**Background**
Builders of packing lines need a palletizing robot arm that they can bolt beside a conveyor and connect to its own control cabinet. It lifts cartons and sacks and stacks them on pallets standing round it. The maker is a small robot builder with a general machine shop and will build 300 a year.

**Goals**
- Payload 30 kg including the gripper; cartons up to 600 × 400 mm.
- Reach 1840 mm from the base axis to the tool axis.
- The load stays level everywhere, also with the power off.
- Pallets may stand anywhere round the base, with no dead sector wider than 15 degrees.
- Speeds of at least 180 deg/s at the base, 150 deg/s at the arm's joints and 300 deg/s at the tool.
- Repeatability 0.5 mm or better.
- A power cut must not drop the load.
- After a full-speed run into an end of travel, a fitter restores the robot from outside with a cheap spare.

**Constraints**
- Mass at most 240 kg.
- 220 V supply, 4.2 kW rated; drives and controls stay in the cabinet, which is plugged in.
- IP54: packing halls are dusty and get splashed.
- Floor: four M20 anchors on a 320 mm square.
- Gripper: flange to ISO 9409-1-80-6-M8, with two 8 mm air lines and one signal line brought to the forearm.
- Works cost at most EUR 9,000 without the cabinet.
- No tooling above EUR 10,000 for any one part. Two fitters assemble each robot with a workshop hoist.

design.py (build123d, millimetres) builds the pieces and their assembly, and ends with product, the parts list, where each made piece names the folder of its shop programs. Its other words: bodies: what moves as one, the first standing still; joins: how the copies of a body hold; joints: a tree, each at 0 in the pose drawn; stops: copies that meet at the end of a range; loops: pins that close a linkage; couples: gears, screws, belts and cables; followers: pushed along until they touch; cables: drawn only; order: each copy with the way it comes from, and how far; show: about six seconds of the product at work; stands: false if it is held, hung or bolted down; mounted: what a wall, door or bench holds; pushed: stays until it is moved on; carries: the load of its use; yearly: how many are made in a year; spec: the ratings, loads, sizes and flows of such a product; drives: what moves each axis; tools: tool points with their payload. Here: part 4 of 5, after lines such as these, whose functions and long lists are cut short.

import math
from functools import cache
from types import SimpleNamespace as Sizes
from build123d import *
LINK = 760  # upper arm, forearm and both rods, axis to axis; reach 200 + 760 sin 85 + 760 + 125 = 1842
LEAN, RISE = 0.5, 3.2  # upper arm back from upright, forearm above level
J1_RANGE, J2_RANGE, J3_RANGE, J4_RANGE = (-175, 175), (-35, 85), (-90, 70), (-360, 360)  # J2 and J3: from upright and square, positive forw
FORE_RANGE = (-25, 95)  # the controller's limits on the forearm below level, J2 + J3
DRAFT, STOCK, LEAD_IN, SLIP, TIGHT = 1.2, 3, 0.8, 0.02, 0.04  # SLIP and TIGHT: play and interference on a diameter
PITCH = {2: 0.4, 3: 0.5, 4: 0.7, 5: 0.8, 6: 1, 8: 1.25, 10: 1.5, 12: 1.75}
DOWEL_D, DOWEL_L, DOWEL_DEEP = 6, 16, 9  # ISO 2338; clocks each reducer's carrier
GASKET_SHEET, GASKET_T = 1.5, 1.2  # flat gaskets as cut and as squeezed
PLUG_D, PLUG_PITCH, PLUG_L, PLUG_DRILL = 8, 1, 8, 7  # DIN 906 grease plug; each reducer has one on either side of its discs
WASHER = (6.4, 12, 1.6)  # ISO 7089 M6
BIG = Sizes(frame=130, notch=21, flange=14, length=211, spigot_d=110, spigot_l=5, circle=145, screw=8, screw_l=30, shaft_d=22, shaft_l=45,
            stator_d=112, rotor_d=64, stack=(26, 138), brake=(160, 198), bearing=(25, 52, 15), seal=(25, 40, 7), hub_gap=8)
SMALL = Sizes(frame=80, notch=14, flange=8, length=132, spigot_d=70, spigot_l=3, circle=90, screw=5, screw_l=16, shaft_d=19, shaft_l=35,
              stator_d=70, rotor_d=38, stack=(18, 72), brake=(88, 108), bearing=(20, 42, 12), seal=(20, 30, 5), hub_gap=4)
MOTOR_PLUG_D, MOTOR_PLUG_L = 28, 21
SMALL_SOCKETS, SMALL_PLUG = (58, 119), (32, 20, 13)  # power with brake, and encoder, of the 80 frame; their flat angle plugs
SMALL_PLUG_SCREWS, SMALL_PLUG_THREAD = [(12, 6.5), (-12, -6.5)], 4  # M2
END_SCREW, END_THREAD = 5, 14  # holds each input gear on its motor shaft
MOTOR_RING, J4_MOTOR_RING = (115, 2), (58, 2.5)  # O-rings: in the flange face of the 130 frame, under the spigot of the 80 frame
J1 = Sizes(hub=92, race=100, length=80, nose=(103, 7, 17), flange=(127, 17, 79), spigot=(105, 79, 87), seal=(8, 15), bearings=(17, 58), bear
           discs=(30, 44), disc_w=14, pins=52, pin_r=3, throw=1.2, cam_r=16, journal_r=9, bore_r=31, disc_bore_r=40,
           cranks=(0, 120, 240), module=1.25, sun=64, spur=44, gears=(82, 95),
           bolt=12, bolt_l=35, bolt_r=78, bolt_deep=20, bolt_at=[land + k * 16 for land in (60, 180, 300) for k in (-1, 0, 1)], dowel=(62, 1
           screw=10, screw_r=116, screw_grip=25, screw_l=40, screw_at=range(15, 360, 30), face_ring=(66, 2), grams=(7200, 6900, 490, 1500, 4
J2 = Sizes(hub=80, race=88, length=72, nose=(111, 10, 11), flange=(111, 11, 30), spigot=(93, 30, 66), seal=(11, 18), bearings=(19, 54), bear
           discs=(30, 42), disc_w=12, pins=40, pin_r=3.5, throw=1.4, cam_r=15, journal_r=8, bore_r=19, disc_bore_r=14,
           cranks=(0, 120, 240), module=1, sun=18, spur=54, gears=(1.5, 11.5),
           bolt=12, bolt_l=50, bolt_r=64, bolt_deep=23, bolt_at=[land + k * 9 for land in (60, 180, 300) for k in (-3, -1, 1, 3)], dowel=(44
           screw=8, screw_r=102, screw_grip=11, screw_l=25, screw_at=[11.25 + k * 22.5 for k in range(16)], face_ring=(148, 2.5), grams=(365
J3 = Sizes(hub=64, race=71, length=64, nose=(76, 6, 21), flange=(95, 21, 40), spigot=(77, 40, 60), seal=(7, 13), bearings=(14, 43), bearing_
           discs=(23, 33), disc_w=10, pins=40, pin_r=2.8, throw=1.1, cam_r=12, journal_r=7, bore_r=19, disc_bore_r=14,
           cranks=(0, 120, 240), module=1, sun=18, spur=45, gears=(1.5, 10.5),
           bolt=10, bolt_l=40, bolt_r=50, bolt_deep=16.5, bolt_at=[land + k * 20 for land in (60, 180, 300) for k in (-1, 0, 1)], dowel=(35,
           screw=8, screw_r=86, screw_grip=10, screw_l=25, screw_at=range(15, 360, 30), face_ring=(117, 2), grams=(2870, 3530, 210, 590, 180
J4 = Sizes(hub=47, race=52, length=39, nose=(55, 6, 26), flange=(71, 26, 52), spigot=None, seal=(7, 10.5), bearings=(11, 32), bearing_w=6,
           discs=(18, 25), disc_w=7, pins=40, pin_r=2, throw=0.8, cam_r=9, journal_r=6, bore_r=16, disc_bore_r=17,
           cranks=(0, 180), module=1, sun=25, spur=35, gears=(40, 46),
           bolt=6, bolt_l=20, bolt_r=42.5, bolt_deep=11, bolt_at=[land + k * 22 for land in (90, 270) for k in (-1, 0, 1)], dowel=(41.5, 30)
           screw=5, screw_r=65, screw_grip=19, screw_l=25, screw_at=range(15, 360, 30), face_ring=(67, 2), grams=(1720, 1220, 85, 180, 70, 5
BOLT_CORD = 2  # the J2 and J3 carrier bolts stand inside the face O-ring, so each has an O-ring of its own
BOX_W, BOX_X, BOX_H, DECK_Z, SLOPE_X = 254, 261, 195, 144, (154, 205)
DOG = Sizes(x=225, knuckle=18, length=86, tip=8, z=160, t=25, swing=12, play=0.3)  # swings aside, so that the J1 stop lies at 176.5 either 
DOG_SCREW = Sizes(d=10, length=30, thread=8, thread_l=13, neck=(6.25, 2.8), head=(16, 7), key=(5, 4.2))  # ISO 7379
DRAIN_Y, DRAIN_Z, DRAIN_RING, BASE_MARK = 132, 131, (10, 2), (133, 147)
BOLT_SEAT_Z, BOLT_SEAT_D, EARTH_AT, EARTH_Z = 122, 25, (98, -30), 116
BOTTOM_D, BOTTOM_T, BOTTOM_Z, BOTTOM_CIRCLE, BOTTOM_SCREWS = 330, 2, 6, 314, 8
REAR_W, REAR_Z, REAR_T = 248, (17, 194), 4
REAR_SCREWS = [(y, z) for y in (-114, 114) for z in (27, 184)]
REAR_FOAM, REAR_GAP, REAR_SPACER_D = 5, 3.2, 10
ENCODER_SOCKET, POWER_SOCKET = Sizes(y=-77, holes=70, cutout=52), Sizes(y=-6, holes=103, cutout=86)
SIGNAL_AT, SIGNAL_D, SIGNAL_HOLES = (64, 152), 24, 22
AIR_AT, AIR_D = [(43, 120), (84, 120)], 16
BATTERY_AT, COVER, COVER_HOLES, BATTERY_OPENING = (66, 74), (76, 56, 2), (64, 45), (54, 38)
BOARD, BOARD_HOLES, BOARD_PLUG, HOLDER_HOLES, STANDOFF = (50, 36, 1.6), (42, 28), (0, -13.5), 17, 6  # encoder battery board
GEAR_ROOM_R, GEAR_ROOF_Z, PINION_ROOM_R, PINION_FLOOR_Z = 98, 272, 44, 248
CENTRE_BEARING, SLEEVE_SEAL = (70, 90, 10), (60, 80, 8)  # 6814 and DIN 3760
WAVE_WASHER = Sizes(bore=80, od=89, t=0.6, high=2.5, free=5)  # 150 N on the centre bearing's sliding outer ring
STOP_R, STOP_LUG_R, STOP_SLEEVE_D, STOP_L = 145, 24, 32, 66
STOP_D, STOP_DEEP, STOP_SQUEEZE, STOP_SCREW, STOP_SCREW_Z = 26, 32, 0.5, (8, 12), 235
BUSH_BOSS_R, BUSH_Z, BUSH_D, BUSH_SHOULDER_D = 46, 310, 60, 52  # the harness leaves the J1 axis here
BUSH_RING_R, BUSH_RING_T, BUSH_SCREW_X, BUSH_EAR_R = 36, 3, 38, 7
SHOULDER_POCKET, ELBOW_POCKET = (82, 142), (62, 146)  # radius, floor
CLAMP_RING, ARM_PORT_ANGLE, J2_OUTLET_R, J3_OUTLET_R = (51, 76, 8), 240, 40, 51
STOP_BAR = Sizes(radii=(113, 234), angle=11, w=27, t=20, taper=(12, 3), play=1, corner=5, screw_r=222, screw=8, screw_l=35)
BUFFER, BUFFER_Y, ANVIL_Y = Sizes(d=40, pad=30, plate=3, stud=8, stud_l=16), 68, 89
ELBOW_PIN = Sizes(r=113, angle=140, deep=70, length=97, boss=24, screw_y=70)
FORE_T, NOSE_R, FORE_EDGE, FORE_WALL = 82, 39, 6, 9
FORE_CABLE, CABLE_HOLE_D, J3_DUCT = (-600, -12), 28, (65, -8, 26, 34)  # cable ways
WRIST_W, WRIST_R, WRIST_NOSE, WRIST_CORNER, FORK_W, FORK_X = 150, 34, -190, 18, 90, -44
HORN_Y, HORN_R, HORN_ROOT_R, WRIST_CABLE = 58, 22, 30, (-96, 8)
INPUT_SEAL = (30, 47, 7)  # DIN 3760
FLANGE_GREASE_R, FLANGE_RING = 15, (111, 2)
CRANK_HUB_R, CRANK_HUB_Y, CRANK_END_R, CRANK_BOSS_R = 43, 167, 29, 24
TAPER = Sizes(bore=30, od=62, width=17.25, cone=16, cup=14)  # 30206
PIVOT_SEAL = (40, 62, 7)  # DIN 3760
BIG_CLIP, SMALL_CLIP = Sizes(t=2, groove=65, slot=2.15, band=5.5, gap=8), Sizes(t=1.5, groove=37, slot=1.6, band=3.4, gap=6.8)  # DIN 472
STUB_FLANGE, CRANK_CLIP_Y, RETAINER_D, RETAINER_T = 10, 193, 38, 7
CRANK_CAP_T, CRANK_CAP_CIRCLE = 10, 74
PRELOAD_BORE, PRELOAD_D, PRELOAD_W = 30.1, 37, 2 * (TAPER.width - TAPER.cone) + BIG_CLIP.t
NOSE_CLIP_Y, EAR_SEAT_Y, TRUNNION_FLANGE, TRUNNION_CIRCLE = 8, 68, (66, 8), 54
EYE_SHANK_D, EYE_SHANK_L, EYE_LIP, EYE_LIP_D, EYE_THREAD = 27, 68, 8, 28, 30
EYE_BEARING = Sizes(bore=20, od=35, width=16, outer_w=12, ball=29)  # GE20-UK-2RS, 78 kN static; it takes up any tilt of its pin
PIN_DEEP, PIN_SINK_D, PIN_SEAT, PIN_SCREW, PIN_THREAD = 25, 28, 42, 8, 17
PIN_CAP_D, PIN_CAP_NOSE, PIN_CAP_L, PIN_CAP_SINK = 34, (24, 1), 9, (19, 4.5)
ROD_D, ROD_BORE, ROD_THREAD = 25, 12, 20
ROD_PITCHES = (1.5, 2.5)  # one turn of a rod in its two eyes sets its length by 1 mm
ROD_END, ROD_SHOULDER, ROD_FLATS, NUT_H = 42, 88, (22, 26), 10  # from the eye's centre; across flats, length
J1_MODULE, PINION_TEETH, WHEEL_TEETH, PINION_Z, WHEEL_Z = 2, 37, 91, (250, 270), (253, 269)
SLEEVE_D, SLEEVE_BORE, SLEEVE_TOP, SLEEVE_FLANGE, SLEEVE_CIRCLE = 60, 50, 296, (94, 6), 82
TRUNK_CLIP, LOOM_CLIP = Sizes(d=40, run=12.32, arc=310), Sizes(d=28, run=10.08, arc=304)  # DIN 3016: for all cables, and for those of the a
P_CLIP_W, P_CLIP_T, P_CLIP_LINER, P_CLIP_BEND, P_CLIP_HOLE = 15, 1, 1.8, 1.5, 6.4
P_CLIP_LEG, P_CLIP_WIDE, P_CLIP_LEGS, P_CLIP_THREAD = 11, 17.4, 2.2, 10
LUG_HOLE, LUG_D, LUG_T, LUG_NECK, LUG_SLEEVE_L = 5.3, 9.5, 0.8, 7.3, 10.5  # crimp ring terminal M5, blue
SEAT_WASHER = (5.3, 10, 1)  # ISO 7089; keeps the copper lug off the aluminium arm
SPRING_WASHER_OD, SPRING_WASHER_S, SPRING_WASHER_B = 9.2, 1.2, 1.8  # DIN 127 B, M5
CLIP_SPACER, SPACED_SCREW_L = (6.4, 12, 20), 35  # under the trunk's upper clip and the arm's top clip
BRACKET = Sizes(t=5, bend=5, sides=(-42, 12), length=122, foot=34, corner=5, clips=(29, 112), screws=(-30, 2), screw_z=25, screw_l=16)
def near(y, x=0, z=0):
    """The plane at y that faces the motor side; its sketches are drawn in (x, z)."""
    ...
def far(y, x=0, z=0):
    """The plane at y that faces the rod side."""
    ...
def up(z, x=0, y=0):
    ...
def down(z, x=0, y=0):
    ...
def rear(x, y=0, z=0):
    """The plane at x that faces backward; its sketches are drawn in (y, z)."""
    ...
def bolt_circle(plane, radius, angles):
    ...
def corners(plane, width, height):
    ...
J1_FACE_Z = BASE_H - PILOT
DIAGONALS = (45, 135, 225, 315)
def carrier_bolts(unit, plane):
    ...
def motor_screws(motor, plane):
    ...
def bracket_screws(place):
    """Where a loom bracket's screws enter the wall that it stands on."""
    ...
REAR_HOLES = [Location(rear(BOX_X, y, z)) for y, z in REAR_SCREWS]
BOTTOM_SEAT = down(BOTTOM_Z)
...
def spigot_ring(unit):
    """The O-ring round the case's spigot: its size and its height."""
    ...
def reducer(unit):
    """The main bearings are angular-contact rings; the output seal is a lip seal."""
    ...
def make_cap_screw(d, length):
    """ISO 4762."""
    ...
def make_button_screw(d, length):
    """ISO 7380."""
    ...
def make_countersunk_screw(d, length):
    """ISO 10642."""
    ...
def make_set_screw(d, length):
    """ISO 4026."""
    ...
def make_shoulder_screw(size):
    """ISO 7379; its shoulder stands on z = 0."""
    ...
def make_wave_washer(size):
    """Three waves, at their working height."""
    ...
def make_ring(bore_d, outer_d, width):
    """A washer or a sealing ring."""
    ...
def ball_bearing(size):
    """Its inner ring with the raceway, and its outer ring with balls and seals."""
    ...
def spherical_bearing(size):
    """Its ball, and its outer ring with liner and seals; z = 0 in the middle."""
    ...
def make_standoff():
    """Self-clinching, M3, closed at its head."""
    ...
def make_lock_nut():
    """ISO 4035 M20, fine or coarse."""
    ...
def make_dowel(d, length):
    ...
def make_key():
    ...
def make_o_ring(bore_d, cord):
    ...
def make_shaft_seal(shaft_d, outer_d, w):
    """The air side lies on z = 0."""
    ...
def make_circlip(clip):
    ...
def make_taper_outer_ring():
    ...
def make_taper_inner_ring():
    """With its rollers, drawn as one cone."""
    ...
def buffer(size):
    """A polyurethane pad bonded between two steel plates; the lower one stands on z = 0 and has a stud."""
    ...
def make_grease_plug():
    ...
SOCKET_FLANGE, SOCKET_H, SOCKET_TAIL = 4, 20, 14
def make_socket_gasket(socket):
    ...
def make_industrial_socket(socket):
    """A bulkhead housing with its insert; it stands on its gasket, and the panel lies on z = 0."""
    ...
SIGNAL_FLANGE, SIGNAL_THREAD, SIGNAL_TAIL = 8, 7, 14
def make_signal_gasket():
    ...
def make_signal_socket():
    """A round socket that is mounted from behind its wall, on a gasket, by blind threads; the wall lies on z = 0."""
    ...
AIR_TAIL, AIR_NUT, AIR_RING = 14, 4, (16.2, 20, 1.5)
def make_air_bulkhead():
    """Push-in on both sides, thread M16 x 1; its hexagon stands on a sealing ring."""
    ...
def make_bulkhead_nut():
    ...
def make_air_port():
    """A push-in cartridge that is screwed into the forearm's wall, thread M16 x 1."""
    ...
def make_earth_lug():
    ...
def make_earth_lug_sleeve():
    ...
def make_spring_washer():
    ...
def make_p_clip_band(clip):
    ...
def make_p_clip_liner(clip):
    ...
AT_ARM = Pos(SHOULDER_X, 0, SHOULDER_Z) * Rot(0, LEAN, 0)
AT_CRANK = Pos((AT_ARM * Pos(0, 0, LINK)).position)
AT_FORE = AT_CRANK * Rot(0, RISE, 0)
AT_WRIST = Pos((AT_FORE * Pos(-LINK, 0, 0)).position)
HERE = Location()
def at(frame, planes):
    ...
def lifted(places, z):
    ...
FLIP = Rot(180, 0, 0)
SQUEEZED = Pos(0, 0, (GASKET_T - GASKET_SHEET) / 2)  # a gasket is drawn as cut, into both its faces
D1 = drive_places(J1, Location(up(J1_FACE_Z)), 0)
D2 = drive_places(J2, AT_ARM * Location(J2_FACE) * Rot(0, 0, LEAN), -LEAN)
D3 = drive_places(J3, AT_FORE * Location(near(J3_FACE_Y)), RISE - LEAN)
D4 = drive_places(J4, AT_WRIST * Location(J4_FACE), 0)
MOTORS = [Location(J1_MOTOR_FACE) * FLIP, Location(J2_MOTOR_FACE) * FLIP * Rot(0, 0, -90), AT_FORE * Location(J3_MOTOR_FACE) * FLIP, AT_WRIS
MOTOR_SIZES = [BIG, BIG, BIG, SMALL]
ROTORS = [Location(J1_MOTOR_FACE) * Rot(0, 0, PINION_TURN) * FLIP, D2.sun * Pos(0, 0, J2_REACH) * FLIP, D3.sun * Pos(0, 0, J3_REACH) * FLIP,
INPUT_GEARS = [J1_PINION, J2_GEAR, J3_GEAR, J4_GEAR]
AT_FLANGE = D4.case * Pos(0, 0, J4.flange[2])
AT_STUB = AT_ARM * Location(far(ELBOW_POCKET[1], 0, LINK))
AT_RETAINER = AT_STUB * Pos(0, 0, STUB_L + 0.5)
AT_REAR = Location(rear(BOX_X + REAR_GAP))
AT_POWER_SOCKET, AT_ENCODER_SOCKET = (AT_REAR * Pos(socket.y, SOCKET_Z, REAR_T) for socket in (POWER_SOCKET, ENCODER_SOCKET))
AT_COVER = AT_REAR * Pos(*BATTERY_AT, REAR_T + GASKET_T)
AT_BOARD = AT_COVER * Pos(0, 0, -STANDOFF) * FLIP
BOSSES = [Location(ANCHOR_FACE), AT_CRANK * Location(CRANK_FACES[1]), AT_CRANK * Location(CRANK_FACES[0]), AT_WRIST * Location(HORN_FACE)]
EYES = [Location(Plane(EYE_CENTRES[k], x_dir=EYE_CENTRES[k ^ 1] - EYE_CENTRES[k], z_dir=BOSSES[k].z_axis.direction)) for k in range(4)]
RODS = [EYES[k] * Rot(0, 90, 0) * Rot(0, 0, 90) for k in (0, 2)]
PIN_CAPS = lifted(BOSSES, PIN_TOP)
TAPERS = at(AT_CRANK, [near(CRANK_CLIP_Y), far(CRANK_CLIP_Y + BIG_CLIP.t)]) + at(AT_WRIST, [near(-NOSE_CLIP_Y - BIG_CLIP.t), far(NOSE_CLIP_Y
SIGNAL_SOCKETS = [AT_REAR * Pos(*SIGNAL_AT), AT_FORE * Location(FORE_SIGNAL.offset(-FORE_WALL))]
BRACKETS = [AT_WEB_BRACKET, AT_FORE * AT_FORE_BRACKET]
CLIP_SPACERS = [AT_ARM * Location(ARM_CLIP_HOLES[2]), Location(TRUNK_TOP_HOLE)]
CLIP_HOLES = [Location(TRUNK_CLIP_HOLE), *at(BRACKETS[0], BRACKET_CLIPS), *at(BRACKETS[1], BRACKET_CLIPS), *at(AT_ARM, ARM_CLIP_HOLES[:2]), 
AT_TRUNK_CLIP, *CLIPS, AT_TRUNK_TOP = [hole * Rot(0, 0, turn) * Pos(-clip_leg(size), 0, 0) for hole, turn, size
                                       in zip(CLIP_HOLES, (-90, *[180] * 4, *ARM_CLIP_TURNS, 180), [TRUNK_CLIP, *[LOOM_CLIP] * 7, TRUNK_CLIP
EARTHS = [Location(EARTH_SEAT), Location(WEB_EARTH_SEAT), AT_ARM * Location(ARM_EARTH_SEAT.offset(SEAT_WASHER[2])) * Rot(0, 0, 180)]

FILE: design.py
AT_ELBOW_PIN, BUFFERS = AT_FORE * Location(ELBOW_PIN_FACE), at(AT_FORE, BUFFER_SEATS)
AT_CLAMP_RING = AT_ARM * Location(far(SHOULDER_POCKET[1]))
CABLE_BUSHES = [AT_FORE * Location(near(FORE_T / 2, *FORE_CABLE)), AT_WRIST * Location(near(WRIST_W / 2 - 1, *WRIST_CABLE))]


def motor_bearings(k):
    motor = MOTOR_SIZES[k]
    return [MOTORS[k] * Pos(0, 0, z) for z in (-3 - motor.bearing[2], rear_bearing_z(motor))]


def motor_screw_places(k):
    return at(MOTORS[k], motor_screws(MOTOR_SIZES[k], down(-MOTOR_SIZES[k].flange)))


def spigot_ring_place(unit, drive):
    return drive.case * Pos(0, 0, spigot_ring(unit)[1])


def plate_places(points, z):
    return [AT_REAR * Pos(*p, z) for p in points]


if __name__ == "__main__":
    big, small = servo_motor(BIG), servo_motor(SMALL)
    r1, r2, r3, r4 = (reducer(unit) for unit in (J1, J2, J3, J4))
    centre_inner, centre_outer = ball_bearing(CENTRE_BEARING)
    eye_inner, eye_outer = spherical_bearing(EYE_BEARING)
    taper_inner, taper_outer = make_taper_inner_ring(), make_taper_outer_ring()
    key, grease_plug, lock_nut, coarse_lock_nut = make_key(), make_grease_plug(), make_lock_nut(), make_lock_nut()
    big_clip, small_clip = make_circlip(BIG_CLIP), make_circlip(SMALL_CLIP)
    big_plug, small_plug = motor_plug(MOTOR_PLUG_D, MOTOR_PLUG_L, BIG_SOCKET), make_small_plug()
    signal_socket, air_bulkhead, bulkhead_nut, air_port = make_signal_socket(), make_air_bulkhead(), make_bulkhead_nut(), make_air_port()
    clip_band, clip_liner, signal_gasket, standoff = make_p_clip_band(LOOM_CLIP), make_p_clip_liner(LOOM_CLIP), make_signal_gasket(), make_standoff()
    trunk_band, trunk_liner = make_p_clip_band(TRUNK_CLIP), make_p_clip_liner(TRUNK_CLIP)
    buffer_base, buffer_pad, buffer_cap = buffer(BUFFER)
    earth_lug, lug_sleeve, spring_washer = make_earth_lug(), make_earth_lug_sleeve(), make_spring_washer()
    assembly = Compound(children=[
        HERE * make_base(),  # Base-1
        HERE * make_turntable(),  # Turntable-1
        AT_ARM * make_upper_arm(),  # Upper arm-1
        AT_FORE * make_forearm(),  # Forearm-1
        AT_WRIST * make_wrist(),  # Wrist-1
        AT_FLANGE * make_tool_flange(),  # Tool flange-1
        AT_CRANK * make_crank(),  # Bell crank-1
        *[place * make_rod() for place in RODS],  # Rod
        *[place * make_rod_eye() for place in EYES[::2]],  # Rod eye
        *[place * make_coarse_rod_eye() for place in EYES[1::2]],  # Coarse rod eye
        *[eye * Location(EYE_MOUTH) * lock_nut for eye in EYES[::2]],  # Rod lock nut
        *[eye * Location(EYE_MOUTH) * coarse_lock_nut for eye in EYES[1::2]],  # Coarse rod lock nut
        *[place * make_rod_pin() for place in BOSSES],  # Rod pin
        *[place * make_eye_spacer() for place in BOSSES],  # Eye spacer
        *[place * make_pin_cap() for place in PIN_CAPS],  # Pin cap
        *[place * make_button_screw(PIN_SCREW, 20) for place in lifted(PIN_CAPS, PIN_CAP_L - PIN_CAP_SINK[1])],  # Pin cap screw
        *[place * FLIP * make_cap_screw(PIN_SCREW, 30) for place in lifted(BOSSES, -PIN_SEAT)],  # Pin screw
        *[place * eye_inner for place in EYES],  # Eye bearing inner ring
        *[place * eye_outer for place in EYES],  # Eye bearing outer ring
        *[place * small_clip for place in lifted(EYES, EYE_CLIP_Z)],  # Eye circlip
        AT_STUB * make_elbow_stub(),  # Elbow stub-1
        AT_RETAINER * make_retainer(),  # Bearing retainer-1
        AT_RETAINER * Pos(0, 0, RETAINER_T) * make_countersunk_screw(8, 25),  # Retainer screw-1
        AT_CRANK * Location(CRANK_BACK) * SQUEEZED * make_cap_gasket(),  # Cap gasket-1
        AT_CRANK * Location(CRANK_BACK.offset(GASKET_T)) * make_crank_cap(),  # Crank cap-1
        *[place * make_trunnion() for place in at(AT_WRIST, EAR_SEATS)],  # Wrist trunnion
        *[place * make_cap_screw(4, 12) for place in at(AT_CRANK, bolt_circle(CRANK_BACK.offset(GASKET_T + CRANK_CAP_T - 4.5), CRANK_CAP_CIRCLE / 2, DIAGONALS))],  # Cap screw
        *[place * make_cap_screw(4, 12) for face in EAR_SEATS for place in at(AT_WRIST, bolt_circle(face.offset(TRUNNION_FLANGE[1] - 4.5), TRUNNION_CIRCLE / 2, DIAGONALS))],  # Cap screw
        *[place * taper_inner for place in TAPERS],  # Taper bearing inner ring
        *[place * taper_outer for place in TAPERS],  # Taper bearing outer ring
        *[place * make_preload_ring() for place in [TAPERS[1] * Pos(0, 0, TAPER.width - TAPER.cone - PRELOAD_W), *lifted(TAPERS[2:], TAPER.width)]],  # Preload ring
        *[place * big_clip for place in at(AT_CRANK, [far(CRANK_CLIP_Y)]) + at(AT_WRIST, [near(-NOSE_CLIP_Y), far(NOSE_CLIP_Y)])],  # Pivot circlip
        *[place * make_shaft_seal(*PIVOT_SEAL) for place in at(AT_CRANK, [far(CRANK_HUB_Y + 1)]) + at(AT_WRIST, [far(1 - NOSE_FACE_Y), near(NOSE_FACE_Y - 1)])],  # Pivot seal

        D1.case * r1.case,  # J1 reducer case-1
        D1.carrier * r1.carrier,  # J1 reducer carrier-1
        *[place * r1.crankshaft for place in D1.cranks],  # J1 reducer crankshaft
        *[place * r1.disc for place in D1.discs],  # J1 reducer cycloid disc
        *[place * r1.bearing for place in D1.bearings],  # J1 reducer main bearing
        D1.case * r1.seal,  # J1 reducer seal-1
        Pos(0, 0, CENTRE_LOW - CENTRE_BEARING[2]) * centre_inner,  # J1 reducer centre inner ring-1
        Pos(0, 0, CENTRE_LOW - CENTRE_BEARING[2]) * centre_outer,  # J1 reducer centre outer ring-1
        Rot(0, 0, D1.mesh) * make_centre_gear(),  # Centre gear-1
        Rot(0, 0, D1.mesh) * make_centre_wheel(),  # Centre wheel-1
        Pos(0, 0, GEAR_ROOF_Z) * centre_inner,  # Centre bearing inner ring-1
        Pos(0, 0, GEAR_ROOF_Z) * centre_outer,  # Centre bearing outer ring-1
        D1.carrier * make_cable_sleeve(),  # Cable sleeve-1
        Pos(0, 0, GEAR_ROOF_Z + CENTRE_BEARING[2]) * make_wave_washer(WAVE_WASHER),  # Centre wave washer-1
        Location(down(GEAR_ROOF_Z + CENTRE_DEEP + SLEEVE_SEAL[2] + 1)) * make_shaft_seal(*SLEEVE_SEAL),  # Sleeve seal-1
        *[place * make_cap_screw(5, 16) for place in bolt_circle(down(J1_FACE_Z - SLEEVE_FLANGE[1]), SLEEVE_CIRCLE / 2, DIAGONALS)],  # Sleeve screw
        D1.face_ring * make_o_ring(*J1.face_ring),  # Sleeve O-ring-1
        spigot_ring_place(J1, D1) * make_o_ring(*spigot_ring(J1)[0]),  # J1 case O-ring-1
        *[place * make_cap_screw(J1.screw, J1.screw_l) for place in D1.screws],  # J1 case screw
        *[place * make_cap_screw(J1.bolt, J1.bolt_l) for place in carrier_bolts(J1, down(BOLT_SEAT_Z))],  # J1 carrier bolt
        Location(DRAIN_MOUTH.offset(-0.4 * BOLT_CORD)) * make_o_ring(*DRAIN_RING),  # Drain O-ring-1
        Location(STOP_FACE) * make_stop_pin(),  # Stop pin-1
        Location(STOP_FACE) * make_stop_sleeve(),  # Stop sleeve-1
        Location(far(STOP_D / 2 - SLIP + STOP_SCREW[1], -STOP_R, STOP_SCREW_Z)) * make_set_screw(*STOP_SCREW),  # Stop set screw-1
        Location(DOG_SEAT) * make_stop_dog(),  # Stop dog-1
        Location(DOG_SCREW_SEAT) * make_shoulder_screw(DOG_SCREW),  # Dog screw-1

        D2.case * r2.case,  # J2 reducer case-1
        D2.carrier * r2.carrier,  # J2 reducer carrier-1
        *[place * r2.crankshaft for place in D2.cranks],  # J2 reducer crankshaft
        *[place * r2.disc for place in D2.discs],  # J2 reducer cycloid disc
        *[place * r2.bearing for place in D2.bearings],  # J2 reducer main bearing
        D2.case * r2.seal,  # J2 reducer seal-1
        D2.face_ring * make_o_ring(*J2.face_ring),  # J2 carrier O-ring-1
        spigot_ring_place(J2, D2) * make_o_ring(*spigot_ring(J2)[0]),  # J2 case O-ring-1
        *[place * make_cap_screw(J2.screw, J2.screw_l) for place in D2.screws],  # Case screw
        *[place * make_o_ring(J2.bolt, BOLT_CORD) for place in at(AT_ARM, carrier_bolts(J2, J2_FACE.offset(-0.4 * BOLT_CORD)))],  # J2 bolt O-ring
        AT_CLAMP_RING * make_clamp_ring(),  # Clamp ring-1
        *[place * make_cap_screw(J2.bolt, J2.bolt_l) for place in at(AT_CLAMP_RING, carrier_bolts(J2, up(CLAMP_RING[2])))],  # J2 carrier bolt
        Location(BAR_FLOOR) * make_stop_bar(),  # Stop bar-1
        Location(BAR_FLOOR.offset(STOP_BAR.t / 2)) * make_stop_bar_sleeve(),  # Stop bar sleeve-1
        BAR_HOLE * Pos(0, 0, STOP_BAR.t) * make_cap_screw(STOP_BAR.screw, STOP_BAR.screw_l),  # Stop bar screw-1

        D3.case * r3.case,  # J3 reducer case-1
        D3.carrier * r3.carrier,  # J3 reducer carrier-1
        *[place * r3.crankshaft for place in D3.cranks],  # J3 reducer crankshaft
        *[place * r3.disc for place in D3.discs],  # J3 reducer cycloid disc
        *[place * r3.bearing for place in D3.bearings],  # J3 reducer main bearing
        D3.case * r3.seal,  # J3 reducer seal-1
        D3.face_ring * make_o_ring(*J3.face_ring),  # J3 carrier O-ring-1
        spigot_ring_place(J3, D3) * make_o_ring(*spigot_ring(J3)[0]),  # J3 case O-ring-1
        *[place * make_cap_screw(J3.screw, J3.screw_l) for place in D3.screws],  # Case screw
        *[place * make_o_ring(J3.bolt, BOLT_CORD) for place in at(AT_ARM, carrier_bolts(J3, J3_FACE.offset(-0.4 * BOLT_CORD)))],  # J3 bolt O-ring
        *[place * make_cap_screw(J3.bolt, J3.bolt_l) for place in at(AT_STUB, carrier_bolts(J3, up(STUB_FLANGE)))],  # J3 carrier bolt
        AT_ELBOW_PIN * make_elbow_stop_pin(),  # Elbow stop pin-1
        AT_ELBOW_PIN * Pos(0, 0, ELBOW_PIN.length - STOP_L) * make_stop_sleeve(),  # Stop sleeve-2
        AT_FORE * Location(ELBOW_PIN_SCREW.offset(STOP_D / 2 - SLIP + STOP_SCREW[1] - ELBOW_PIN.boss)) * make_set_screw(*STOP_SCREW),  # Stop set screw-2
        *[place * buffer_base for place in BUFFERS],  # Buffer base
        *[place * buffer_pad for place in BUFFERS],  # Buffer pad
        *[place * buffer_cap for place in BUFFERS],  # Buffer cap

        D4.case * r4.case,  # J4 reducer case-1
        D4.carrier * r4.carrier,  # J4 reducer carrier-1
        *[place * r4.crankshaft for place in D4.cranks],  # J4 reducer crankshaft
        *[place * r4.disc for place in D4.discs],  # J4 reducer cycloid disc
        *[place * r4.bearing for place in D4.bearings],  # J4 reducer main bearing
        D4.case * r4.seal,  # J4 reducer seal-1
        D4.face_ring * make_o_ring(*J4.face_ring),  # J4 carrier O-ring-1
        AT_FLANGE * Pos(0, 0, -0.3 * FLANGE_RING[1]) * make_o_ring(*FLANGE_RING),  # Flange O-ring-1
        MOTORS[3] * Pos(0, 0, SMALL.hub_gap) * make_shaft_seal(*INPUT_SEAL),  # J4 input seal-1
        *[place * make_cap_screw(J4.screw, J4.screw_l) for place in D4.screws],  # J4 case screw
        *[place * make_ring(*WASHER) for place in at(AT_WRIST, carrier_bolts(J4, J4_BOLT_SEAT))],  # J4 carrier washer
        *[place * make_cap_screw(J4.bolt, J4.bolt_l) for place in at(AT_WRIST, carrier_bolts(J4, J4_BOLT_SEAT.offset(WASHER[2])))],  # J4 carrier bolt
        *[drive.dowel * make_dowel(DOWEL_D, DOWEL_L) for drive in (D1, D2, D3, D4)],  # Carrier dowel
        *[place * grease_plug for place in at(HERE, J1_PORTS + J2_PORTS) + at(AT_FORE, J3_PORTS) + at(AT_FLANGE, FLANGE_PORTS) + at(HERE, [DRAIN_PORT]) + at(AT_ARM, ARM_PORTS)],  # Grease plug
        AT_WRIST * Location(WRIST_PORT) * make_grease_plug(),  # Wrist grease plug-1

        MOTORS[0] * big.housing,  # J1 motor housing-1
        MOTORS[0] * big.stator,  # J1 motor stator-1
        ROTORS[0] * big.rotor,  # J1 motor rotor-1
        MOTORS[0] * big.brake,  # J1 motor brake-1
        MOTORS[0] * big.encoder,  # J1 motor encoder-1
        MOTORS[0] * make_encoder_cap(),  # J1 motor cap-1
        MOTORS[0] * Pos(0, 0, seal_z(BIG)) * big.seal,  # J1 motor seal-1
        *[place * big.bearing for place in motor_bearings(0)],  # J1 motor bearing
        MOTORS[1] * big.housing,  # J2 motor housing-1
        MOTORS[1] * big.stator,  # J2 motor stator-1
        ROTORS[1] * big.rotor,  # J2 motor rotor-1
        MOTORS[1] * big.brake,  # J2 motor brake-1
        MOTORS[1] * big.encoder,  # J2 motor encoder-1
        MOTORS[1] * make_encoder_cap(),  # J2 motor cap-1
        MOTORS[1] * Pos(0, 0, seal_z(BIG)) * big.seal,  # J2 motor seal-1
        *[place * big.bearing for place in motor_bearings(1)],  # J2 motor bearing
        MOTORS[2] * big.housing,  # J3 motor housing-1
        MOTORS[2] * big.stator,  # J3 motor stator-1
        ROTORS[2] * big.rotor,  # J3 motor rotor-1
        MOTORS[2] * big.brake,  # J3 motor brake-1
        MOTORS[2] * big.encoder,  # J3 motor encoder-1
        MOTORS[2] * make_encoder_cap(),  # J3 motor cap-1
        MOTORS[2] * Pos(0, 0, seal_z(BIG)) * big.seal,  # J3 motor seal-1
        *[place * big.bearing for place in motor_bearings(2)],  # J3 motor bearing
        MOTORS[3] * small.housing,  # J4 motor housing-1
        MOTORS[3] * small.stator,  # J4 motor stator-1
        ROTORS[3] * small.rotor,  # J4 motor rotor-1
        MOTORS[3] * small.brake,  # J4 motor brake-1
        MOTORS[3] * small.encoder,  # J4 motor encoder-1
        MOTORS[3] * Pos(0, 0, seal_z(SMALL)) * small.seal,  # J4 motor seal-1
        *[place * small.bearing for place in motor_bearings(3)],  # J4 motor bearing
        ROTORS[0] * make_j1_pinion(),  # J1 pinion-1
        ROTORS[1] * make_j2_input_gear(),  # J2 input gear-1
        ROTORS[2] * make_j3_input_gear(),  # J3 input gear-1
        ROTORS[3] * make_j4_input_gear(),  # J4 input gear-1
        ROTORS[0] * Pos(0, 0, J1_PINION.seat) * make_cap_screw(END_SCREW, J1_PINION.screw_l),  # J1 gear screw-1
        ROTORS[1] * Pos(0, 0, J2_GEAR.seat) * make_cap_screw(END_SCREW, J2_GEAR.screw_l),  # J2 gear screw-1
        ROTORS[2] * Pos(0, 0, J3_GEAR.seat) * make_cap_screw(END_SCREW, J3_GEAR.screw_l),  # J3 gear screw-1
        ROTORS[3] * Pos(0, 0, J4_GEAR.seat) * make_cap_screw(END_SCREW, J4_GEAR.screw_l),  # J4 gear screw-1
        *[rotor * Location(key_seat(motor)) * Rot(0, 0, 90) * key for rotor, motor in zip(ROTORS, MOTOR_SIZES)],  # Motor key
        *[motor * Pos(0, 0, -0.3 * MOTOR_RING[1]) * make_o_ring(*MOTOR_RING) for motor in MOTORS[:3]],  # Motor O-ring
        MOTORS[3] * Pos(0, 0, SMALL.spigot_l + 0.4 * J4_MOTOR_RING[1]) * make_o_ring(*J4_MOTOR_RING),  # J4 motor O-ring-1
        *[place * make_cap_screw(BIG.screw, BIG.screw_l) for k in range(3) for place in motor_screw_places(k)],  # Motor screw

        *[place * make_cap_screw(SMALL.screw, SMALL.screw_l) for place in motor_screw_places(3)],  # J4 motor screw
        *[motor * Location(BIG_SOCKETS[0]) * big_plug for motor in MOTORS[:3]],  # Power plug
        *[motor * Location(BIG_SOCKETS[1]) * big_plug for motor in MOTORS[:3]],  # Encoder plug
        MOTORS[3] * Location(SMALL_SOCKET_FACES[0]) * small_plug,  # J4 power plug-1
        MOTORS[3] * Location(SMALL_SOCKET_FACES[1]) * small_plug,  # J4 encoder plug-1
        *[place * make_cap_screw(2, 16) for place in at(MOTORS[3], small_plug_screws(SMALL_PLUG[2]))],  # J4 plug screw

        Location(rear(BOX_X + (REAR_GAP - REAR_FOAM) / 2)) * make_rear_gasket(),  # Rear gasket-1
        *[place * make_gasket_spacer() for place in REAR_HOLES],  # Gasket spacer
        AT_REAR * make_rear_plate(),  # Rear plate-1
        *[place * make_button_screw(6, 16) for place in plate_places(REAR_SCREWS, REAR_T)],  # Rear plate screw
        AT_POWER_SOCKET * SQUEEZED * make_socket_gasket(POWER_SOCKET),  # Power socket gasket-1
        AT_POWER_SOCKET * make_industrial_socket(POWER_SOCKET),  # Power socket-1
        AT_ENCODER_SOCKET * SQUEEZED * make_socket_gasket(ENCODER_SOCKET),  # Encoder socket gasket-1
        AT_ENCODER_SOCKET * make_industrial_socket(ENCODER_SOCKET),  # Encoder socket-1
        *[place * make_button_screw(4, 8) for place in plate_places(SOCKET_SCREWS, REAR_T + SOCKET_FLANGE) + plate_places(COVER_SCREWS, REAR_T + GASKET_T + COVER[2])],  # Panel screw
        Location(BOTTOM_SEAT) * SQUEEZED * make_bottom_gasket(),  # Bottom gasket-1
        Location(BOTTOM_SEAT.offset(GASKET_T)) * make_bottom_cover(),  # Bottom cover-1
        *[place * make_button_screw(4, 8) for place in lifted(BOTTOM_HOLES, GASKET_T + BOTTOM_T)],  # Panel screw
        *[place * signal_socket for place in SIGNAL_SOCKETS],  # Signal socket
        *[place * SQUEEZED * signal_gasket for place in lifted(SIGNAL_SOCKETS, -GASKET_T)],  # Signal socket gasket
        *[place * make_button_screw(3, 10) for place in at(SIGNAL_SOCKETS[0], corners(up(REAR_T), SIGNAL_HOLES, SIGNAL_HOLES))],  # Signal socket screw
        *[place * make_button_screw(3, 16) for place in at(SIGNAL_SOCKETS[1], corners(up(FORE_WALL), SIGNAL_HOLES, SIGNAL_HOLES))],  # Tool socket screw
        *[place * make_button_screw(3, 6) for place in at(AT_BOARD, corners(up(BOARD[2]), *BOARD_HOLES))],  # Small screw
        *[place * air_bulkhead for place in plate_places(AIR_AT, REAR_T)],  # Air bulkhead
        *[place * make_ring(*AIR_RING) for place in plate_places(AIR_AT, REAR_T)],  # Bulkhead sealing ring
        *[place * bulkhead_nut for place in plate_places(AIR_AT, -AIR_NUT)],  # Bulkhead nut
        *[place * air_port for place in at(AT_FORE, FORE_PORTS)],  # Air port
        AT_COVER * Pos(0, 0, -GASKET_T) * SQUEEZED * make_cover_gasket(),  # Cover gasket-1
        AT_COVER * make_battery_cover(),  # Battery cover-1
        *[place * standoff for place in at(AT_COVER, corners(down(COVER[2]), *BOARD_HOLES))],  # Board standoff
        AT_BOARD * make_battery_board(),  # Battery board-1
        AT_ARM * Location(ARM_EARTH_SEAT) * make_ring(*SEAT_WASHER),  # Earth seat washer-1
        *[place * earth_lug for place in EARTHS],  # Earth lug
        *[place * lug_sleeve for place in EARTHS],  # Earth lug sleeve
        *[place * spring_washer for place in lifted(EARTHS, LUG_T)],  # Earth washer
        *[place * make_cap_screw(5, 10) for place in lifted(EARTHS, LUG_T + SPRING_WASHER_S)],  # Earth screw
        Pos(0, 0, BUSH_FLOOR_Z) * make_sleeve_bush(),  # Sleeve bush-1
        Pos(0, 0, BUSH_Z) * make_bush_ring(),  # Bush ring-1
        *[place * make_cap_screw(5, 10) for place in lifted(at(HERE, BUSH_SCREWS), BUSH_RING_T)],  # Bush ring screw
        *[place * make_cable_bush() for place in CABLE_BUSHES],  # Cable bush
        *[place * clip_band for place in CLIPS],  # Loom clip
        *[place * clip_liner for place in CLIPS],  # Loom clip liner
        *[place * trunk_band for place in (AT_TRUNK_CLIP, AT_TRUNK_TOP)],  # Trunk clip
        *[place * trunk_liner for place in (AT_TRUNK_CLIP, AT_TRUNK_TOP)],  # Trunk clip liner
        *[place * make_ring(*WASHER) for place in lifted(CLIP_HOLES, P_CLIP_LEGS)],  # Clip washer
        *[place * make_cap_screw(6, 12) for place in lifted(CLIP_HOLES[:-2], P_CLIP_LEGS + WASHER[2])],  # Clip screw
        *[place * make_ring(*CLIP_SPACER) for place in CLIP_SPACERS],  # Clip spacer
        *[place * make_cap_screw(6, SPACED_SCREW_L) for place in lifted(CLIP_HOLES[-2:], P_CLIP_LEGS + WASHER[2])],  # Long clip screw
        *[place * make_loom_bracket() for place in BRACKETS],  # Loom bracket
        *[place * make_cap_screw(6, BRACKET.screw_l) for bracket in BRACKETS for place in lifted(bracket_screws(bracket), BRACKET.t)],  # Bracket screw
    ])


# ================================================================ product
YELLOW = "#e8e01c paint"


def copies(name, *numbers):
    """copies("Pin", 3) are the first three, copies("Pin", 2, 4) the second to the fourth."""
    first, last = (1, *numbers) if len(numbers) == 1 else numbers
    return [f"{name}-{k}" for k in range(first, last + 1)]


def made(name, material, finish, **more):
    return {name: {"folder": name.lower().replace(" ", "_"), "material": material, "finish": finish, **more}}


def bought(name, sold_as, material, finish, grams, **more):
    return {name: {"bought": sold_as, "material": material, "finish": finish, "grams": round(grams, 3), **more}}


def thread(place, d, pitch, length, male=False):
    """A thread from a place along its z; a negative length goes into the metal."""
    place = Location(place) if isinstance(place, Plane) else place
    return {"male": male, "d": d, "pitch": pitch, "from": list(place.position), "to": list((place * Pos(0, 0, length)).position)}


def tapped(places, d, depth):
    return [thread(p, d, PITCH[d], -depth) for p in places]


def ratio_of(unit):
    """Input turns for one turn of the case, the carrier standing."""
    return unit.pins * unit.spur / unit.sun


RATIOS = [(ratio_of(J1) + 1) * WHEEL_TEETH / PINION_TEETH, ratio_of(J2) + 1, ratio_of(J3) + 1, ratio_of(J4)]  # 90.4, 121, 101, 56
MOTOR_RATINGS = [(1.0, 6.4, 9000), (1.8, 11.5, 10500), (1.0, 6.4, 9000), (0.4, 1.27, 2900)]  # kW, N m, grams
REDUCER_RATINGS = ["hollow, size 120C, 1176 N m, tilting moment 3920 N m", "size 125N, 1225 N m", "size 60N, 600 N m", "size 20E, 167 N m"]
EFFICIENCY, OVERLOAD = 0.85, 2.3  # the drives limit the current there, under 2.5 times each reducer's rating


def motor_pieces(k):
    name, motor, (kw, torque, grams) = f"J{k + 1} motor", MOTOR_SIZES[k], MOTOR_RATINGS[k]
    sold_as = f"AC servo motor {motor.frame} frame, 220 V, {kw} kW, {torque} N m, 4500 rpm at most, IP65, with oil seal, 24 V brake and 17-bit absolute encoder"
    sockets = [thread(face, BIG_SOCKET[0], 1, BIG_SOCKET[1], True) for face in BIG_SOCKETS]
    black = "#2c2c2e paint"
    pieces = {**bought(f"{name} housing", sold_as, "aluminium", black, 0.24 * grams, threads=sockets[:1] if motor is BIG else tapped(small_plug_screws(0), 2, SMALL_PLUG_THREAD)),
              **bought(f"{name} stator", sold_as, "electrical steel and copper", "copper", 0.38 * grams),
              **bought(f"{name} rotor", sold_as, "steel and magnets", "steel", 0.21 * grams, threads=tapped([up(motor.shaft_l)], END_SCREW, END_THREAD)),
              **bought(f"{name} brake", sold_as, "steel", "zinc steel", 0.12 * grams),
              **bought(f"{name} encoder", sold_as, "FR4 and aluminium", "green plastic", 0.01 * grams),
              **bought(f"{name} bearing", sold_as, "bearing steel 100Cr6", "ground steel", 0.013 * grams),
              **bought(f"{name} seal", sold_as, "rubber FKM", "black rubber", 12 if motor is BIG else 4)}
    if motor is BIG:
        pieces |= bought(f"{name} cap", sold_as, "aluminium", black, 0.014 * grams, threads=sockets[1:])
    return pieces


def reducer_pieces(k, unit):
    name, sold_as = f"J{k + 1} reducer", f"two-stage cycloidal reducer, {REDUCER_RATINGS[k]}"
    threads = tapped(carrier_bolts(unit, down(0)), unit.bolt, unit.bolt_deep) + tapped(bolt_circle(down(0), SLEEVE_CIRCLE / 2, DIAGONALS) * (unit is J1), 5, 12)
    centre = bought(f"{name} centre inner ring", sold_as, "bearing steel 100Cr6", "ground steel", 50) | bought(f"{name} centre outer ring", sold_as, "bearing steel 100Cr6", "ground steel", 85)
    return {**bought(f"{name} case", sold_as, "ductile iron", YELLOW, unit.grams[0]),
            **bought(f"{name} carrier", sold_as, "ductile iron", "steel", unit.grams[1], threads=threads),
            **bought(f"{name} crankshaft", sold_as, "case-hardening steel 16MnCr5", "ground steel", unit.grams[2]),
            **bought(f"{name} cycloid disc", sold_as, "bearing steel 100Cr6", "ground steel", unit.grams[3]),
            **bought(f"{name} main bearing", sold_as, "bearing steel 100Cr6", "ground steel", unit.grams[4]),
            **bought(f"{name} seal", sold_as, "rubber FKM", "black rubber", unit.grams[5]), **(centre if unit is J1 else {})}


# Structural screws are class 12.9 and torqued. Every screw goes in with medium thread locker, which also seals the threads that pass
# through the rear plate and the tool flange; the joins omit it
def standard(sold_as, finish="blackened steel"):
    return {"bought": sold_as, "finish": finish}


def cap_screw(d, length, finish="blackened steel"):
    return standard(f"ISO4762 M{d}x{length}", finish)


def o_ring(size):
    return {"bought": f"ORING {size[0]:g}x{size[1]:g}", "material": "rubber NBR", "finish": "black rubber"}


def shaft_seal(name, size, grams):
    return bought(name, "rotary shaft seal {} x {} x {}, type A, nbr".format(*size), "rubber", "black rubber", grams)


def p_clip(name, clip, band_grams, liner_grams):
    sold_as = f"rubber-lined cable clamp DIN 3016, {clip.d} x {P_CLIP_W}, with long legs, M6"
    return bought(name, sold_as, "zinc steel", "zinc steel", band_grams) | bought(f"{name} liner", sold_as, "rubber", "black rubber", liner_grams, flexible=True)


EYE_BEARING_SOLD = "spherical plain bearing GE20-UK-2RS, 20 x 35 x 16, sealed, maintenance-free"
PLUG_SOLD, PLUG_THREADS = "taper screw plug DIN906 M8x1, steel, hexagon socket 4", [thread(Plane.XY, PLUG_D, PLUG_PITCH, -PLUG_L, True)]
SIGNAL_SOCKET = "keyed round flange socket M23 with gasket, 8 poles, 30 V 2 A, IP67"
BUFFER_SOLD = f"polyurethane stop buffer {BUFFER.d} x {BUFFER_L} with steel faces, stud M{BUFFER.stud} x {BUFFER.stud_l}, 150 J at 45% and 25 kN"
ZINC_FLAKE = "zinc flake steel"  # the screws that splash water reaches in the wrist
GEAR_STEEL, PIN_STEEL = "case-hardening steel 16MnCr5", "alloy steel 42CrMo4"
ROD_THREADS = [thread(end, ROD_THREAD, pitch, ROD_SHOULDER - ROD_RELIEF - ROD_END, True) for end, pitch in zip((up(ROD_END), down(LINK - ROD_END)), ROD_PITCHES)]
PIECES = {
    **made("Base", "ductile iron", YELLOW), **made("Turntable", "ductile iron", YELLOW), **made("Bell crank", "ductile iron", YELLOW),
    **made("Upper arm", "aluminium A356", YELLOW), **made("Forearm", "aluminium A356", YELLOW), **made("Wrist", "aluminium A356", YELLOW),
    **made("Rod", "structural steel S355", YELLOW, threads=ROD_THREADS),
    **made("Rod eye", "cast steel", YELLOW, threads=[thread(EYE_MOUTH, ROD_THREAD, ROD_PITCHES[0], -EYE_THREAD)]),
    **made("Coarse rod eye", "cast steel", YELLOW, threads=[thread(EYE_MOUTH, ROD_THREAD, ROD_PITCHES[1], -EYE_THREAD)]),
    **made("Rod pin", PIN_STEEL, "steel"), **made("Pin cap", "steel C45", YELLOW), **made("Elbow stub", PIN_STEEL, "steel"),
    **made("Bearing retainer", "steel C45", "blackened steel"), **made("Crank cap", "aluminium 6061-T6", YELLOW), **made("Wrist trunnion", PIN_STEEL, YELLOW),
    **made("Preload ring", "steel C45", "ground steel"), **made("Eye spacer", "steel C45", "zinc steel"), **made("Tool flange", "steel C45", "nickel"), **made("Cable sleeve", "steel C45", "steel"),
    **made("Stop pin", "structural steel S355", "zinc steel"), **made("Stop sleeve", "TPU", "#b4b6b8 plastic"), **made("Stop dog", "wear steel 450 HB", YELLOW),
    **made("Stop bar", "structural steel S355", YELLOW), **made("Stop bar sleeve", "TPU", "#b4b6b8 plastic"), **made("Elbow stop pin", "structural steel S355", "zinc steel"),
    **made("Loom bracket", "mild steel S235", YELLOW), **made("Gasket spacer", "steel C45", "zinc steel"),
    **made("Clamp ring", "structural steel S355", "zinc steel"), **made("Bush ring", "steel DC01", YELLOW),
    **made("Centre gear", GEAR_STEEL, "steel"), **made("Centre wheel", GEAR_STEEL, "steel"), **made("J1 pinion", GEAR_STEEL, "steel"),
    **made("J2 input gear", GEAR_STEEL, "steel"), **made("J3 input gear", GEAR_STEEL, "steel"), **made("J4 input gear", GEAR_STEEL, "steel"),
    **made("Rear plate", "steel DC01", YELLOW), **made("Battery cover", "steel DC01", YELLOW),
    **made("Bottom cover", "steel DC01", YELLOW), **made("Bottom gasket", "rubber NBR", "black rubber"),
    **made("Rear gasket", "foam", "black rubber"), **made("Cover gasket", "rubber NBR", "black rubber"), **made("Cap gasket", "rubber NBR", "black rubber"),
    **made("Sleeve bush", "rubber NBR", "black rubber"), **made("Cable bush", "rubber NBR", "black rubber"), **made("Battery board", "FR4", "green plastic"),
    **{name: piece for k in range(4) for name, piece in motor_pieces(k).items()},
    **{name: piece for k, unit in enumerate((J1, J2, J3, J4)) for name, piece in reducer_pieces(k, unit).items()},
    **bought("Eye bearing inner ring", EYE_BEARING_SOLD, "bearing steel 100Cr6", "ground steel", 30), **bought("Eye bearing outer ring", EYE_BEARING_SOLD, "bearing steel 100Cr6", "ground steel", 35),
    **bought("Centre wave washer", f"wave spring washer for a 90 bearing, 89 x 80 x 0.6, free height {WAVE_WASHER.free}, 150 N at {WAVE_WASHER.high}", "spring steel", "bright steel", 5.6),
    **bought("Centre bearing inner ring", "ball bearing 6814, 70 x 90 x 10", "bearing steel 100Cr6", "ground steel", 50),
    **bought("Centre bearing outer ring", "ball bearing 6814, 70 x 90 x 10", "bearing steel 100Cr6", "ground steel", 85),
    **bought("Taper bearing inner ring", "taper roller bearing 30206, 30 x 62 x 17.25", "bearing steel 100Cr6", "ground steel", 154),
    **bought("Taper bearing outer ring", "taper roller bearing 30206, 30 x 62 x 17.25", "bearing steel 100Cr6", "ground steel", 76),
    **bought("Eye circlip", "bore circlip DIN 472 35 x 1.5, groove 37 x 1.6", "spring steel", "blackened spring steel", 3.282, flexible=True),
    **bought("Pivot circlip", "bore circlip DIN 472 62 x 2, groove 65 x 2.15", "spring steel", "blackened spring steel", 12, flexible=True),
    **shaft_seal("Pivot seal", PIVOT_SEAL, 27), **shaft_seal("Sleeve seal", SLEEVE_SEAL, 39), **shaft_seal("J4 input seal", INPUT_SEAL, 16),
    "Sleeve O-ring": o_ring(J1.face_ring), "J2 carrier O-ring": o_ring(J2.face_ring), "J3 carrier O-ring": o_ring(J3.face_ring), "J4 carrier O-ring": o_ring(J4.face_ring),
    "J1 case O-ring": o_ring(spigot_ring(J1)[0]), "J2 case O-ring": o_ring(spigot_ring(J2)[0]), "J3 case O-ring": o_ring(spigot_ring(J3)[0]),
    "Flange O-ring": o_ring(FLANGE_RING), "Drain O-ring": o_ring(DRAIN_RING), "Motor O-ring": o_ring(MOTOR_RING), "J4 motor O-ring": o_ring(J4_MOTOR_RING),
    "J2 bolt O-ring": o_ring((J2.bolt, BOLT_CORD)), "J3 bolt O-ring": o_ring((J3.bolt, BOLT_CORD)),
    **bought("Grease plug", PLUG_SOLD, "mild steel S235", "blackened steel", 2.5, threads=PLUG_THREADS), **bought("Wrist grease plug", PLUG_SOLD, "mild steel S235", YELLOW, 2.5, threads=PLUG_THREADS),
    **bought("Dog screw", "shoulder screw 10 x 30, M8, ISO 7379, 12.9", "alloy steel 12.9", "blackened steel", 32.7,
             threads=[thread(up(-DOG_SCREW.neck[1]), DOG_SCREW.thread, PITCH[DOG_SCREW.thread], DOG_SCREW.neck[1] - DOG_SCREW.thread_l, True)]),
    "Stop set screw": standard("ISO4026 M{}x{}".format(*STOP_SCREW)), "Stop bar screw": cap_screw(STOP_BAR.screw, STOP_BAR.screw_l),
    **bought("Buffer base", BUFFER_SOLD, "zinc steel", "zinc steel", 36, threads=[thread(Plane.XY, BUFFER.stud, PITCH[BUFFER.stud], -BUFFER.stud_l, True)]),
    **bought("Buffer pad", BUFFER_SOLD, "polyurethane rubber", "black rubber", 47), **bought("Buffer cap", BUFFER_SOLD, "zinc steel", "zinc steel", 30),
    "Bush ring screw": cap_screw(5, 10), "J4 plug screw": cap_screw(2, 16),
    **bought("Motor key", "parallel key DIN6885 A 6 x 6 x 20, steel C45", "steel C45", "bright steel", 5.29),
    "Rod lock nut": standard("ISO4035 M20x1.5", YELLOW), "Coarse rod lock nut": standard("ISO4035 M20", YELLOW),
    "Pin cap screw": standard("ISO7380 M8x20"), "Pin screw": cap_screw(PIN_SCREW, 30),
    "Retainer screw": standard("ISO10642 M8x25"), "Cap screw": cap_screw(4, 12), "Sleeve screw": cap_screw(5, 16),
    "J1 case screw": cap_screw(J1.screw, J1.screw_l), "Case screw": cap_screw(J2.screw, J2.screw_l), "J4 case screw": cap_screw(J4.screw, J4.screw_l, ZINC_FLAKE),
    "J1 carrier bolt": cap_screw(J1.bolt, J1.bolt_l), "J2 carrier bolt": cap_screw(J2.bolt, J2.bolt_l),
    "J3 carrier bolt": cap_screw(J3.bolt, J3.bolt_l), "J4 carrier bolt": cap_screw(J4.bolt, J4.bolt_l, ZINC_FLAKE),
    "J4 carrier washer": standard("ISO7089 M6", "zinc steel"), "Motor screw": cap_screw(BIG.screw, BIG.screw_l), "J4 motor screw": cap_screw(SMALL.screw, SMALL.screw_l, ZINC_FLAKE),
    **{f"J{k + 1} gear screw": cap_screw(END_SCREW, gear.screw_l) for k, gear in enumerate(INPUT_GEARS)},
    "Carrier dowel": standard(f"ISO2338 {DOWEL_D}x{DOWEL_L}", "steel"),
    "Rear plate screw": standard("ISO7380 M6x16"), "Panel screw": standard("ISO7380 M4x8"), "Small screw": standard("ISO7380 M3x6"),
    "Signal socket screw": standard("ISO7380 M3x10"), "Tool socket screw": standard("ISO7380 M3x16", YELLOW), "Earth screw": standard("ISO4762 M5x10", "zinc steel"),
    **bought("Board standoff", "self-clinching standoff M3 x 8, blind thread, steel", "zinc steel", YELLOW, 0.6, threads=tapped([up(STANDOFF + COVER[2])], 3, STANDOFF_THREAD)),
    "Earth seat washer": standard("ISO7089 M5", "zinc steel"), "Clip washer": standard("ISO7089 M6", "zinc steel"), "Clip screw": cap_screw(6, 12),
    "Long clip screw": cap_screw(6, SPACED_SCREW_L), "Bracket screw": cap_screw(6, BRACKET.screw_l),
    **bought("Clip spacer", "spacer sleeve for M6, {} x {} x {}, steel".format(*CLIP_SPACER), "zinc steel", "zinc steel", 12.7),
    **bought("Earth washer", "spring lock washer M5, DIN 127 B, 5.1 x 9.2 x 1.2", "zinc steel", "zinc steel", 0.364),
    **p_clip("Loom clip", LOOM_CLIP, 15.9, 3.8), **p_clip("Trunk clip", TRUNK_CLIP, 20.2, 5.3),
    **bought("Earth lug", "crimp ring terminal M5, blue, 1.5-2.5 mm2", "copper, tinned", "tin", 0.76),
    **bought("Earth lug sleeve", "crimp ring terminal M5, blue, 1.5-2.5 mm2", "pvc", "blue plastic", 0.09),
    **bought("Power plug", "keyed angle plug M23, 6 poles, motor and brake, 630 V 30 A", "zinc", "#2c2c2e paint", 65, threads=[thread(Plane.XY, BIG_SOCKET[0], 1, BIG_SOCKET[1])]),
    **bought("Encoder plug", "keyed angle plug M23, 9 poles, encoder, 50 V 3 A", "zinc", "#2c2c2e paint", 60, threads=[thread(Plane.XY, BIG_SOCKET[0], 1, BIG_SOCKET[1])]),
    **bought("J4 power plug", "keyed flat angle plug, screwed on, 6 poles, motor and brake, 250 V 8 A, IP67", "PBT", "black plastic", 12),
    **bought("J4 encoder plug", "keyed flat angle plug, screwed on, 9 poles, encoder, 30 V 1 A, IP67", "PBT", "black plastic", 12),
    **bought("Power socket", "industrial connector 16B, keyed bulkhead socket, 12 x 40 A, 12 x 10 A and PE, 690 V, IP65", "aluminium", YELLOW, 260),
    **bought("Encoder socket", "industrial connector 6B, keyed bulkhead socket, 24 poles, 250 V 10 A, IP65", "aluminium", YELLOW, 170),
    **bought("Power socket gasket", "flange gasket for bulkhead housing 16B, nbr, 1.5 thick", "rubber NBR", "black rubber", 3.3),
    **bought("Encoder socket gasket", "flange gasket for bulkhead housing 6B, nbr, 1.5 thick", "rubber NBR", "black rubber", 2.9),
    **bought("Signal socket", SIGNAL_SOCKET, "brass", YELLOW, 55, inside="black plastic", threads=tapped(corners(up(-GASKET_T), SIGNAL_HOLES, SIGNAL_HOLES), 3, SIGNAL_THREAD)),
    **bought("Signal socket gasket", SIGNAL_SOCKET, "rubber NBR", "black rubber", 0.8),
    **bought("Bulkhead sealing ring", "flat sealing ring DIN 7603 16 x 20 x 1.5, copper, for M16", "copper", "copper", 1.45),
    **bought("Air bulkhead", "push-in bulkhead union, 8 mm tube, M16x1, 10 bar", "brass", "nickel", 30, threads=[thread(Plane.XY, AIR_D, 1, -AIR_TAIL, True)]),
    **bought("Bulkhead nut", "hex lock nut M16x1, 19 across flats, 4 high", "brass", "nickel", 3.8, threads=[thread(Plane.XY, AIR_D, 1, AIR_NUT)]),
    **bought("Air port", "push-in cartridge, 8 mm tube, M16x1, 10 bar", "brass", "nickel", 14, threads=[thread(Plane.XY, AIR_D, 1, -FORE_WALL, True)]),
}


def motor_body(k):
    """All of a motor that stands still, with its plugs and screws."""
    name = f"J{k} motor"
    parts = [f"{name} {part}-1" for part in ("housing", "stator", "brake", "encoder", "seal")] + copies(f"{name} bearing", 2)
    if k == 4:
        return parts + ["J4 power plug-1", "J4 encoder plug-1", "J4 motor O-ring-1", *copies("J4 plug screw", 4), *copies("J4 motor screw", 4)]
    return parts + [f"{name} cap-1", f"Power plug-{k}", f"Encoder plug-{k}", f"Motor O-ring-{k}", *copies("Motor screw", 4 * k - 3, 4 * k)]


def carrier_side(k):
    return [f"J{k} reducer carrier-1", *copies(f"J{k} reducer main bearing", 2), f"Carrier dowel-{k}"]


def case_side(k):
    return [f"J{k} reducer case-1", f"J{k} reducer seal-1"]


def pin_side(k):
    return [f"{name}-{k}" for name in ("Rod pin", "Eye spacer", "Pin cap", "Pin cap screw", "Pin screw", "Eye bearing inner ring")]


def rod_end(part, k):
    """The eye or lock nut at rod end k: odd ends are fine, even ends coarse."""
    return f"{'Rod' if k % 2 else 'Coarse rod'} {part}-{(k + 1) // 2}"


def eye_side(k):
    return [rod_end("eye", k), rod_end("lock nut", k), f"Eye circlip-{k}", f"Eye bearing outer ring-{k}"]


def earth_parts(k):
    return [f"Earth {part}-{k}" for part in ("lug", "lug sleeve", "washer", "screw")]


def clip_parts(k):
    """Band and liner, washer and screw of the clip at the k-th of CLIP_HOLES."""
    name, n = [("Trunk clip", 1), *[("Loom clip", n) for n in range(1, 8)], ("Trunk clip", 2)][k - 1]
    return [f"{name}-{n}", f"{name} liner-{n}", f"Clip washer-{k}", f"Clip screw-{k}" if k < 8 else f"Long clip screw-{k - 7}"]


def bracket_parts(k):
    return [f"Loom bracket-{k}", *copies("Bracket screw", 2 * k - 1, 2 * k), *clip_parts(2 * k), *clip_parts(2 * k + 1)]


def buffer_parts(k):
    return [f"Buffer {part}-{k}" for part in ("base", "pad", "cap")]


GEAR_COPIES = ["J1 pinion-1", "J2 input gear-1", "J3 input gear-1", "J4 input gear-1"]
BODIES = {
    "base": ["Base-1"],
    "stop dog": ["Stop dog-1"],
    "turntable": ["Turntable-1", "Stop pin-1", "Stop sleeve-1", "Stop set screw-1", "Centre bearing outer ring-1", "Centre wave washer-1", "Sleeve seal-1", "J1 case O-ring-1", "J2 case O-ring-1",
                  *case_side(1), *case_side(2), *motor_body(1), *motor_body(2), *copies("J1 case screw", 12), *copies("Case screw", 16), *copies("Grease plug", 4), *pin_side(1),
                  "Sleeve bush-1", "Bush ring-1", *copies("Bush ring screw", 2), "Clip spacer-2", *clip_parts(9), *bracket_parts(1), *earth_parts(2),
                  "Stop bar-1", "Stop bar sleeve-1", "Stop bar screw-1"],
    "upper arm": ["Upper arm-1", "Elbow stub-1", "Bearing retainer-1", "Retainer screw-1", "J2 carrier O-ring-1", "J3 carrier O-ring-1", *carrier_side(2), *carrier_side(3),
                  "Clamp ring-1", *copies("J2 carrier bolt", 12), *copies("J3 carrier bolt", 9), *copies("J2 bolt O-ring", 12), *copies("J3 bolt O-ring", 9), *copies("Grease plug", 8, 9),
                  *copies("Taper bearing inner ring", 2), "Preload ring-1", *clip_parts(6), *clip_parts(7), "Clip spacer-1", *clip_parts(8), "Earth seat washer-1", *earth_parts(3)],
    "forearm": ["Forearm-1", "J3 case O-ring-1", "Signal socket-2", "Signal socket gasket-2", "Cable bush-1", *case_side(3), *motor_body(3), *copies("Case screw", 17, 28),
                "Elbow stop pin-1", "Stop sleeve-2", "Stop set screw-2", *buffer_parts(1), *buffer_parts(2), "Grease plug-5", *copies("Tool socket screw", 4), *copies("Air port", 2),
                *copies("Taper bearing outer ring", 3, 4), *copies("Pivot circlip", 2, 3), *copies("Pivot seal", 2, 3), *bracket_parts(2)],
    "wrist": ["Wrist-1", "J4 carrier O-ring-1", "J4 input seal-1", "Cable bush-2", "Wrist grease plug-1", *carrier_side(4), *motor_body(4), *pin_side(4),
              *copies("J4 carrier washer", 6), *copies("J4 carrier bolt", 6),
              *copies("Wrist trunnion", 2), *copies("Preload ring", 2, 3), *copies("Cap screw", 5, 12), *copies("Taper bearing inner ring", 3, 4)],
    "flange": ["Tool flange-1", "Flange O-ring-1", *case_side(4), *copies("J4 case screw", 12), "Grease plug-6"],
    "crank": ["Bell crank-1", "Crank cap-1", "Cap gasket-1", "Pivot circlip-1", "Pivot seal-1", *copies("Cap screw", 4), *copies("Taper bearing outer ring", 2), *pin_side(2), *pin_side(3)],
    "rear rod": ["Rod-1", *eye_side(1), *eye_side(2)],
    "top rod": ["Rod-2", *eye_side(3), *eye_side(4)],
    "centre gear": ["Centre gear-1", "Centre wheel-1", "Centre bearing inner ring-1", "J1 reducer centre inner ring-1"],
    **{f"J{k} rotor": [f"J{k} motor rotor-1", GEAR_COPIES[k - 1], f"J{k} gear screw-1", f"Motor key-{k}"] for k in range(1, 5)},
}


def hinge(name, on, moves, place, **more):
    return {"name": name, "type": "hinge", "on": on, "moves": moves, "at": list(place.position), "axis": list(place.z_axis.direction), **more}


def from_pose(limits, pose):
    return [limit - pose for limit in limits]


AXES = ["base turn", "shoulder", "elbow", "flange turn"]

JOINTS = [
    hinge("base turn", "base", "turntable", D1.case, range=list(J1_RANGE)),
    # The controller limits J2 and J3 jointly, to keep the forearm in FORE_RANGE. So J3 reaches +70 with J2 up to 25, and -90 with J2 from 65 on;
    hinge("shoulder", "turntable", "upper arm", D2.case, range=from_pose(J2_RANGE, -LEAN), after={"elbow": FORE_RANGE[1] - J2_RANGE[1] + RISE - LEAN}),
    hinge("elbow", "upper arm", "forearm", D3.case, range=from_pose(J3_RANGE, LEAN - RISE), after={"shoulder": FORE_RANGE[0] - J3_RANGE[0] + LEAN}),
    hinge("stop dog", "base", "stop dog", Location(DOG_SEAT), range=[-DOG.swing, DOG.swing]),
    # The four passive pivots swing only as far as the two parallelograms take them; they are listed without a range
    # At 25 degrees up the top rod's lever is 68 and its pull 750 N; the forearm's stop on the crank comes 19 degrees before the dead centre, and does not load it.
    hinge("wrist pivot", "forearm", "wrist", AT_WRIST * Location(far(0))),
    hinge("flange turn", "wrist", "flange", D4.case, range=list(J4_RANGE)),
    hinge("crank pivot", "upper arm", "crank", TAPERS[1]),
    hinge("rear rod pivot", "turntable", "rear rod", EYES[0]),
    hinge("top rod pivot", "crank", "top rod", EYES[2]),
    hinge("centre gear", "base", "centre gear", Pos(0, 0, CENTRE_LOW)),
    hinge("J1 rotor", "turntable", "J1 rotor", ROTORS[0] * FLIP),
    hinge("J2 rotor", "turntable", "J2 rotor", ROTORS[1] * FLIP),
    hinge("J3 rotor", "forearm", "J3 rotor", ROTORS[2] * FLIP),
    hinge("J4 rotor", "wrist", "J4 rotor", ROTORS[3]),
]
COUPLES = []
TRAINS = [(J1, D1, "base", -1, "centre gear", "Centre gear-1"), (J2, D2, "upper arm", 1, "J2 rotor", GEAR_COPIES[1]),
          (J3, D3, "upper arm", -1, "J3 rotor", GEAR_COPIES[2]), (J4, D4, "wrist", -1, "J4 rotor", GEAR_COPIES[3])]
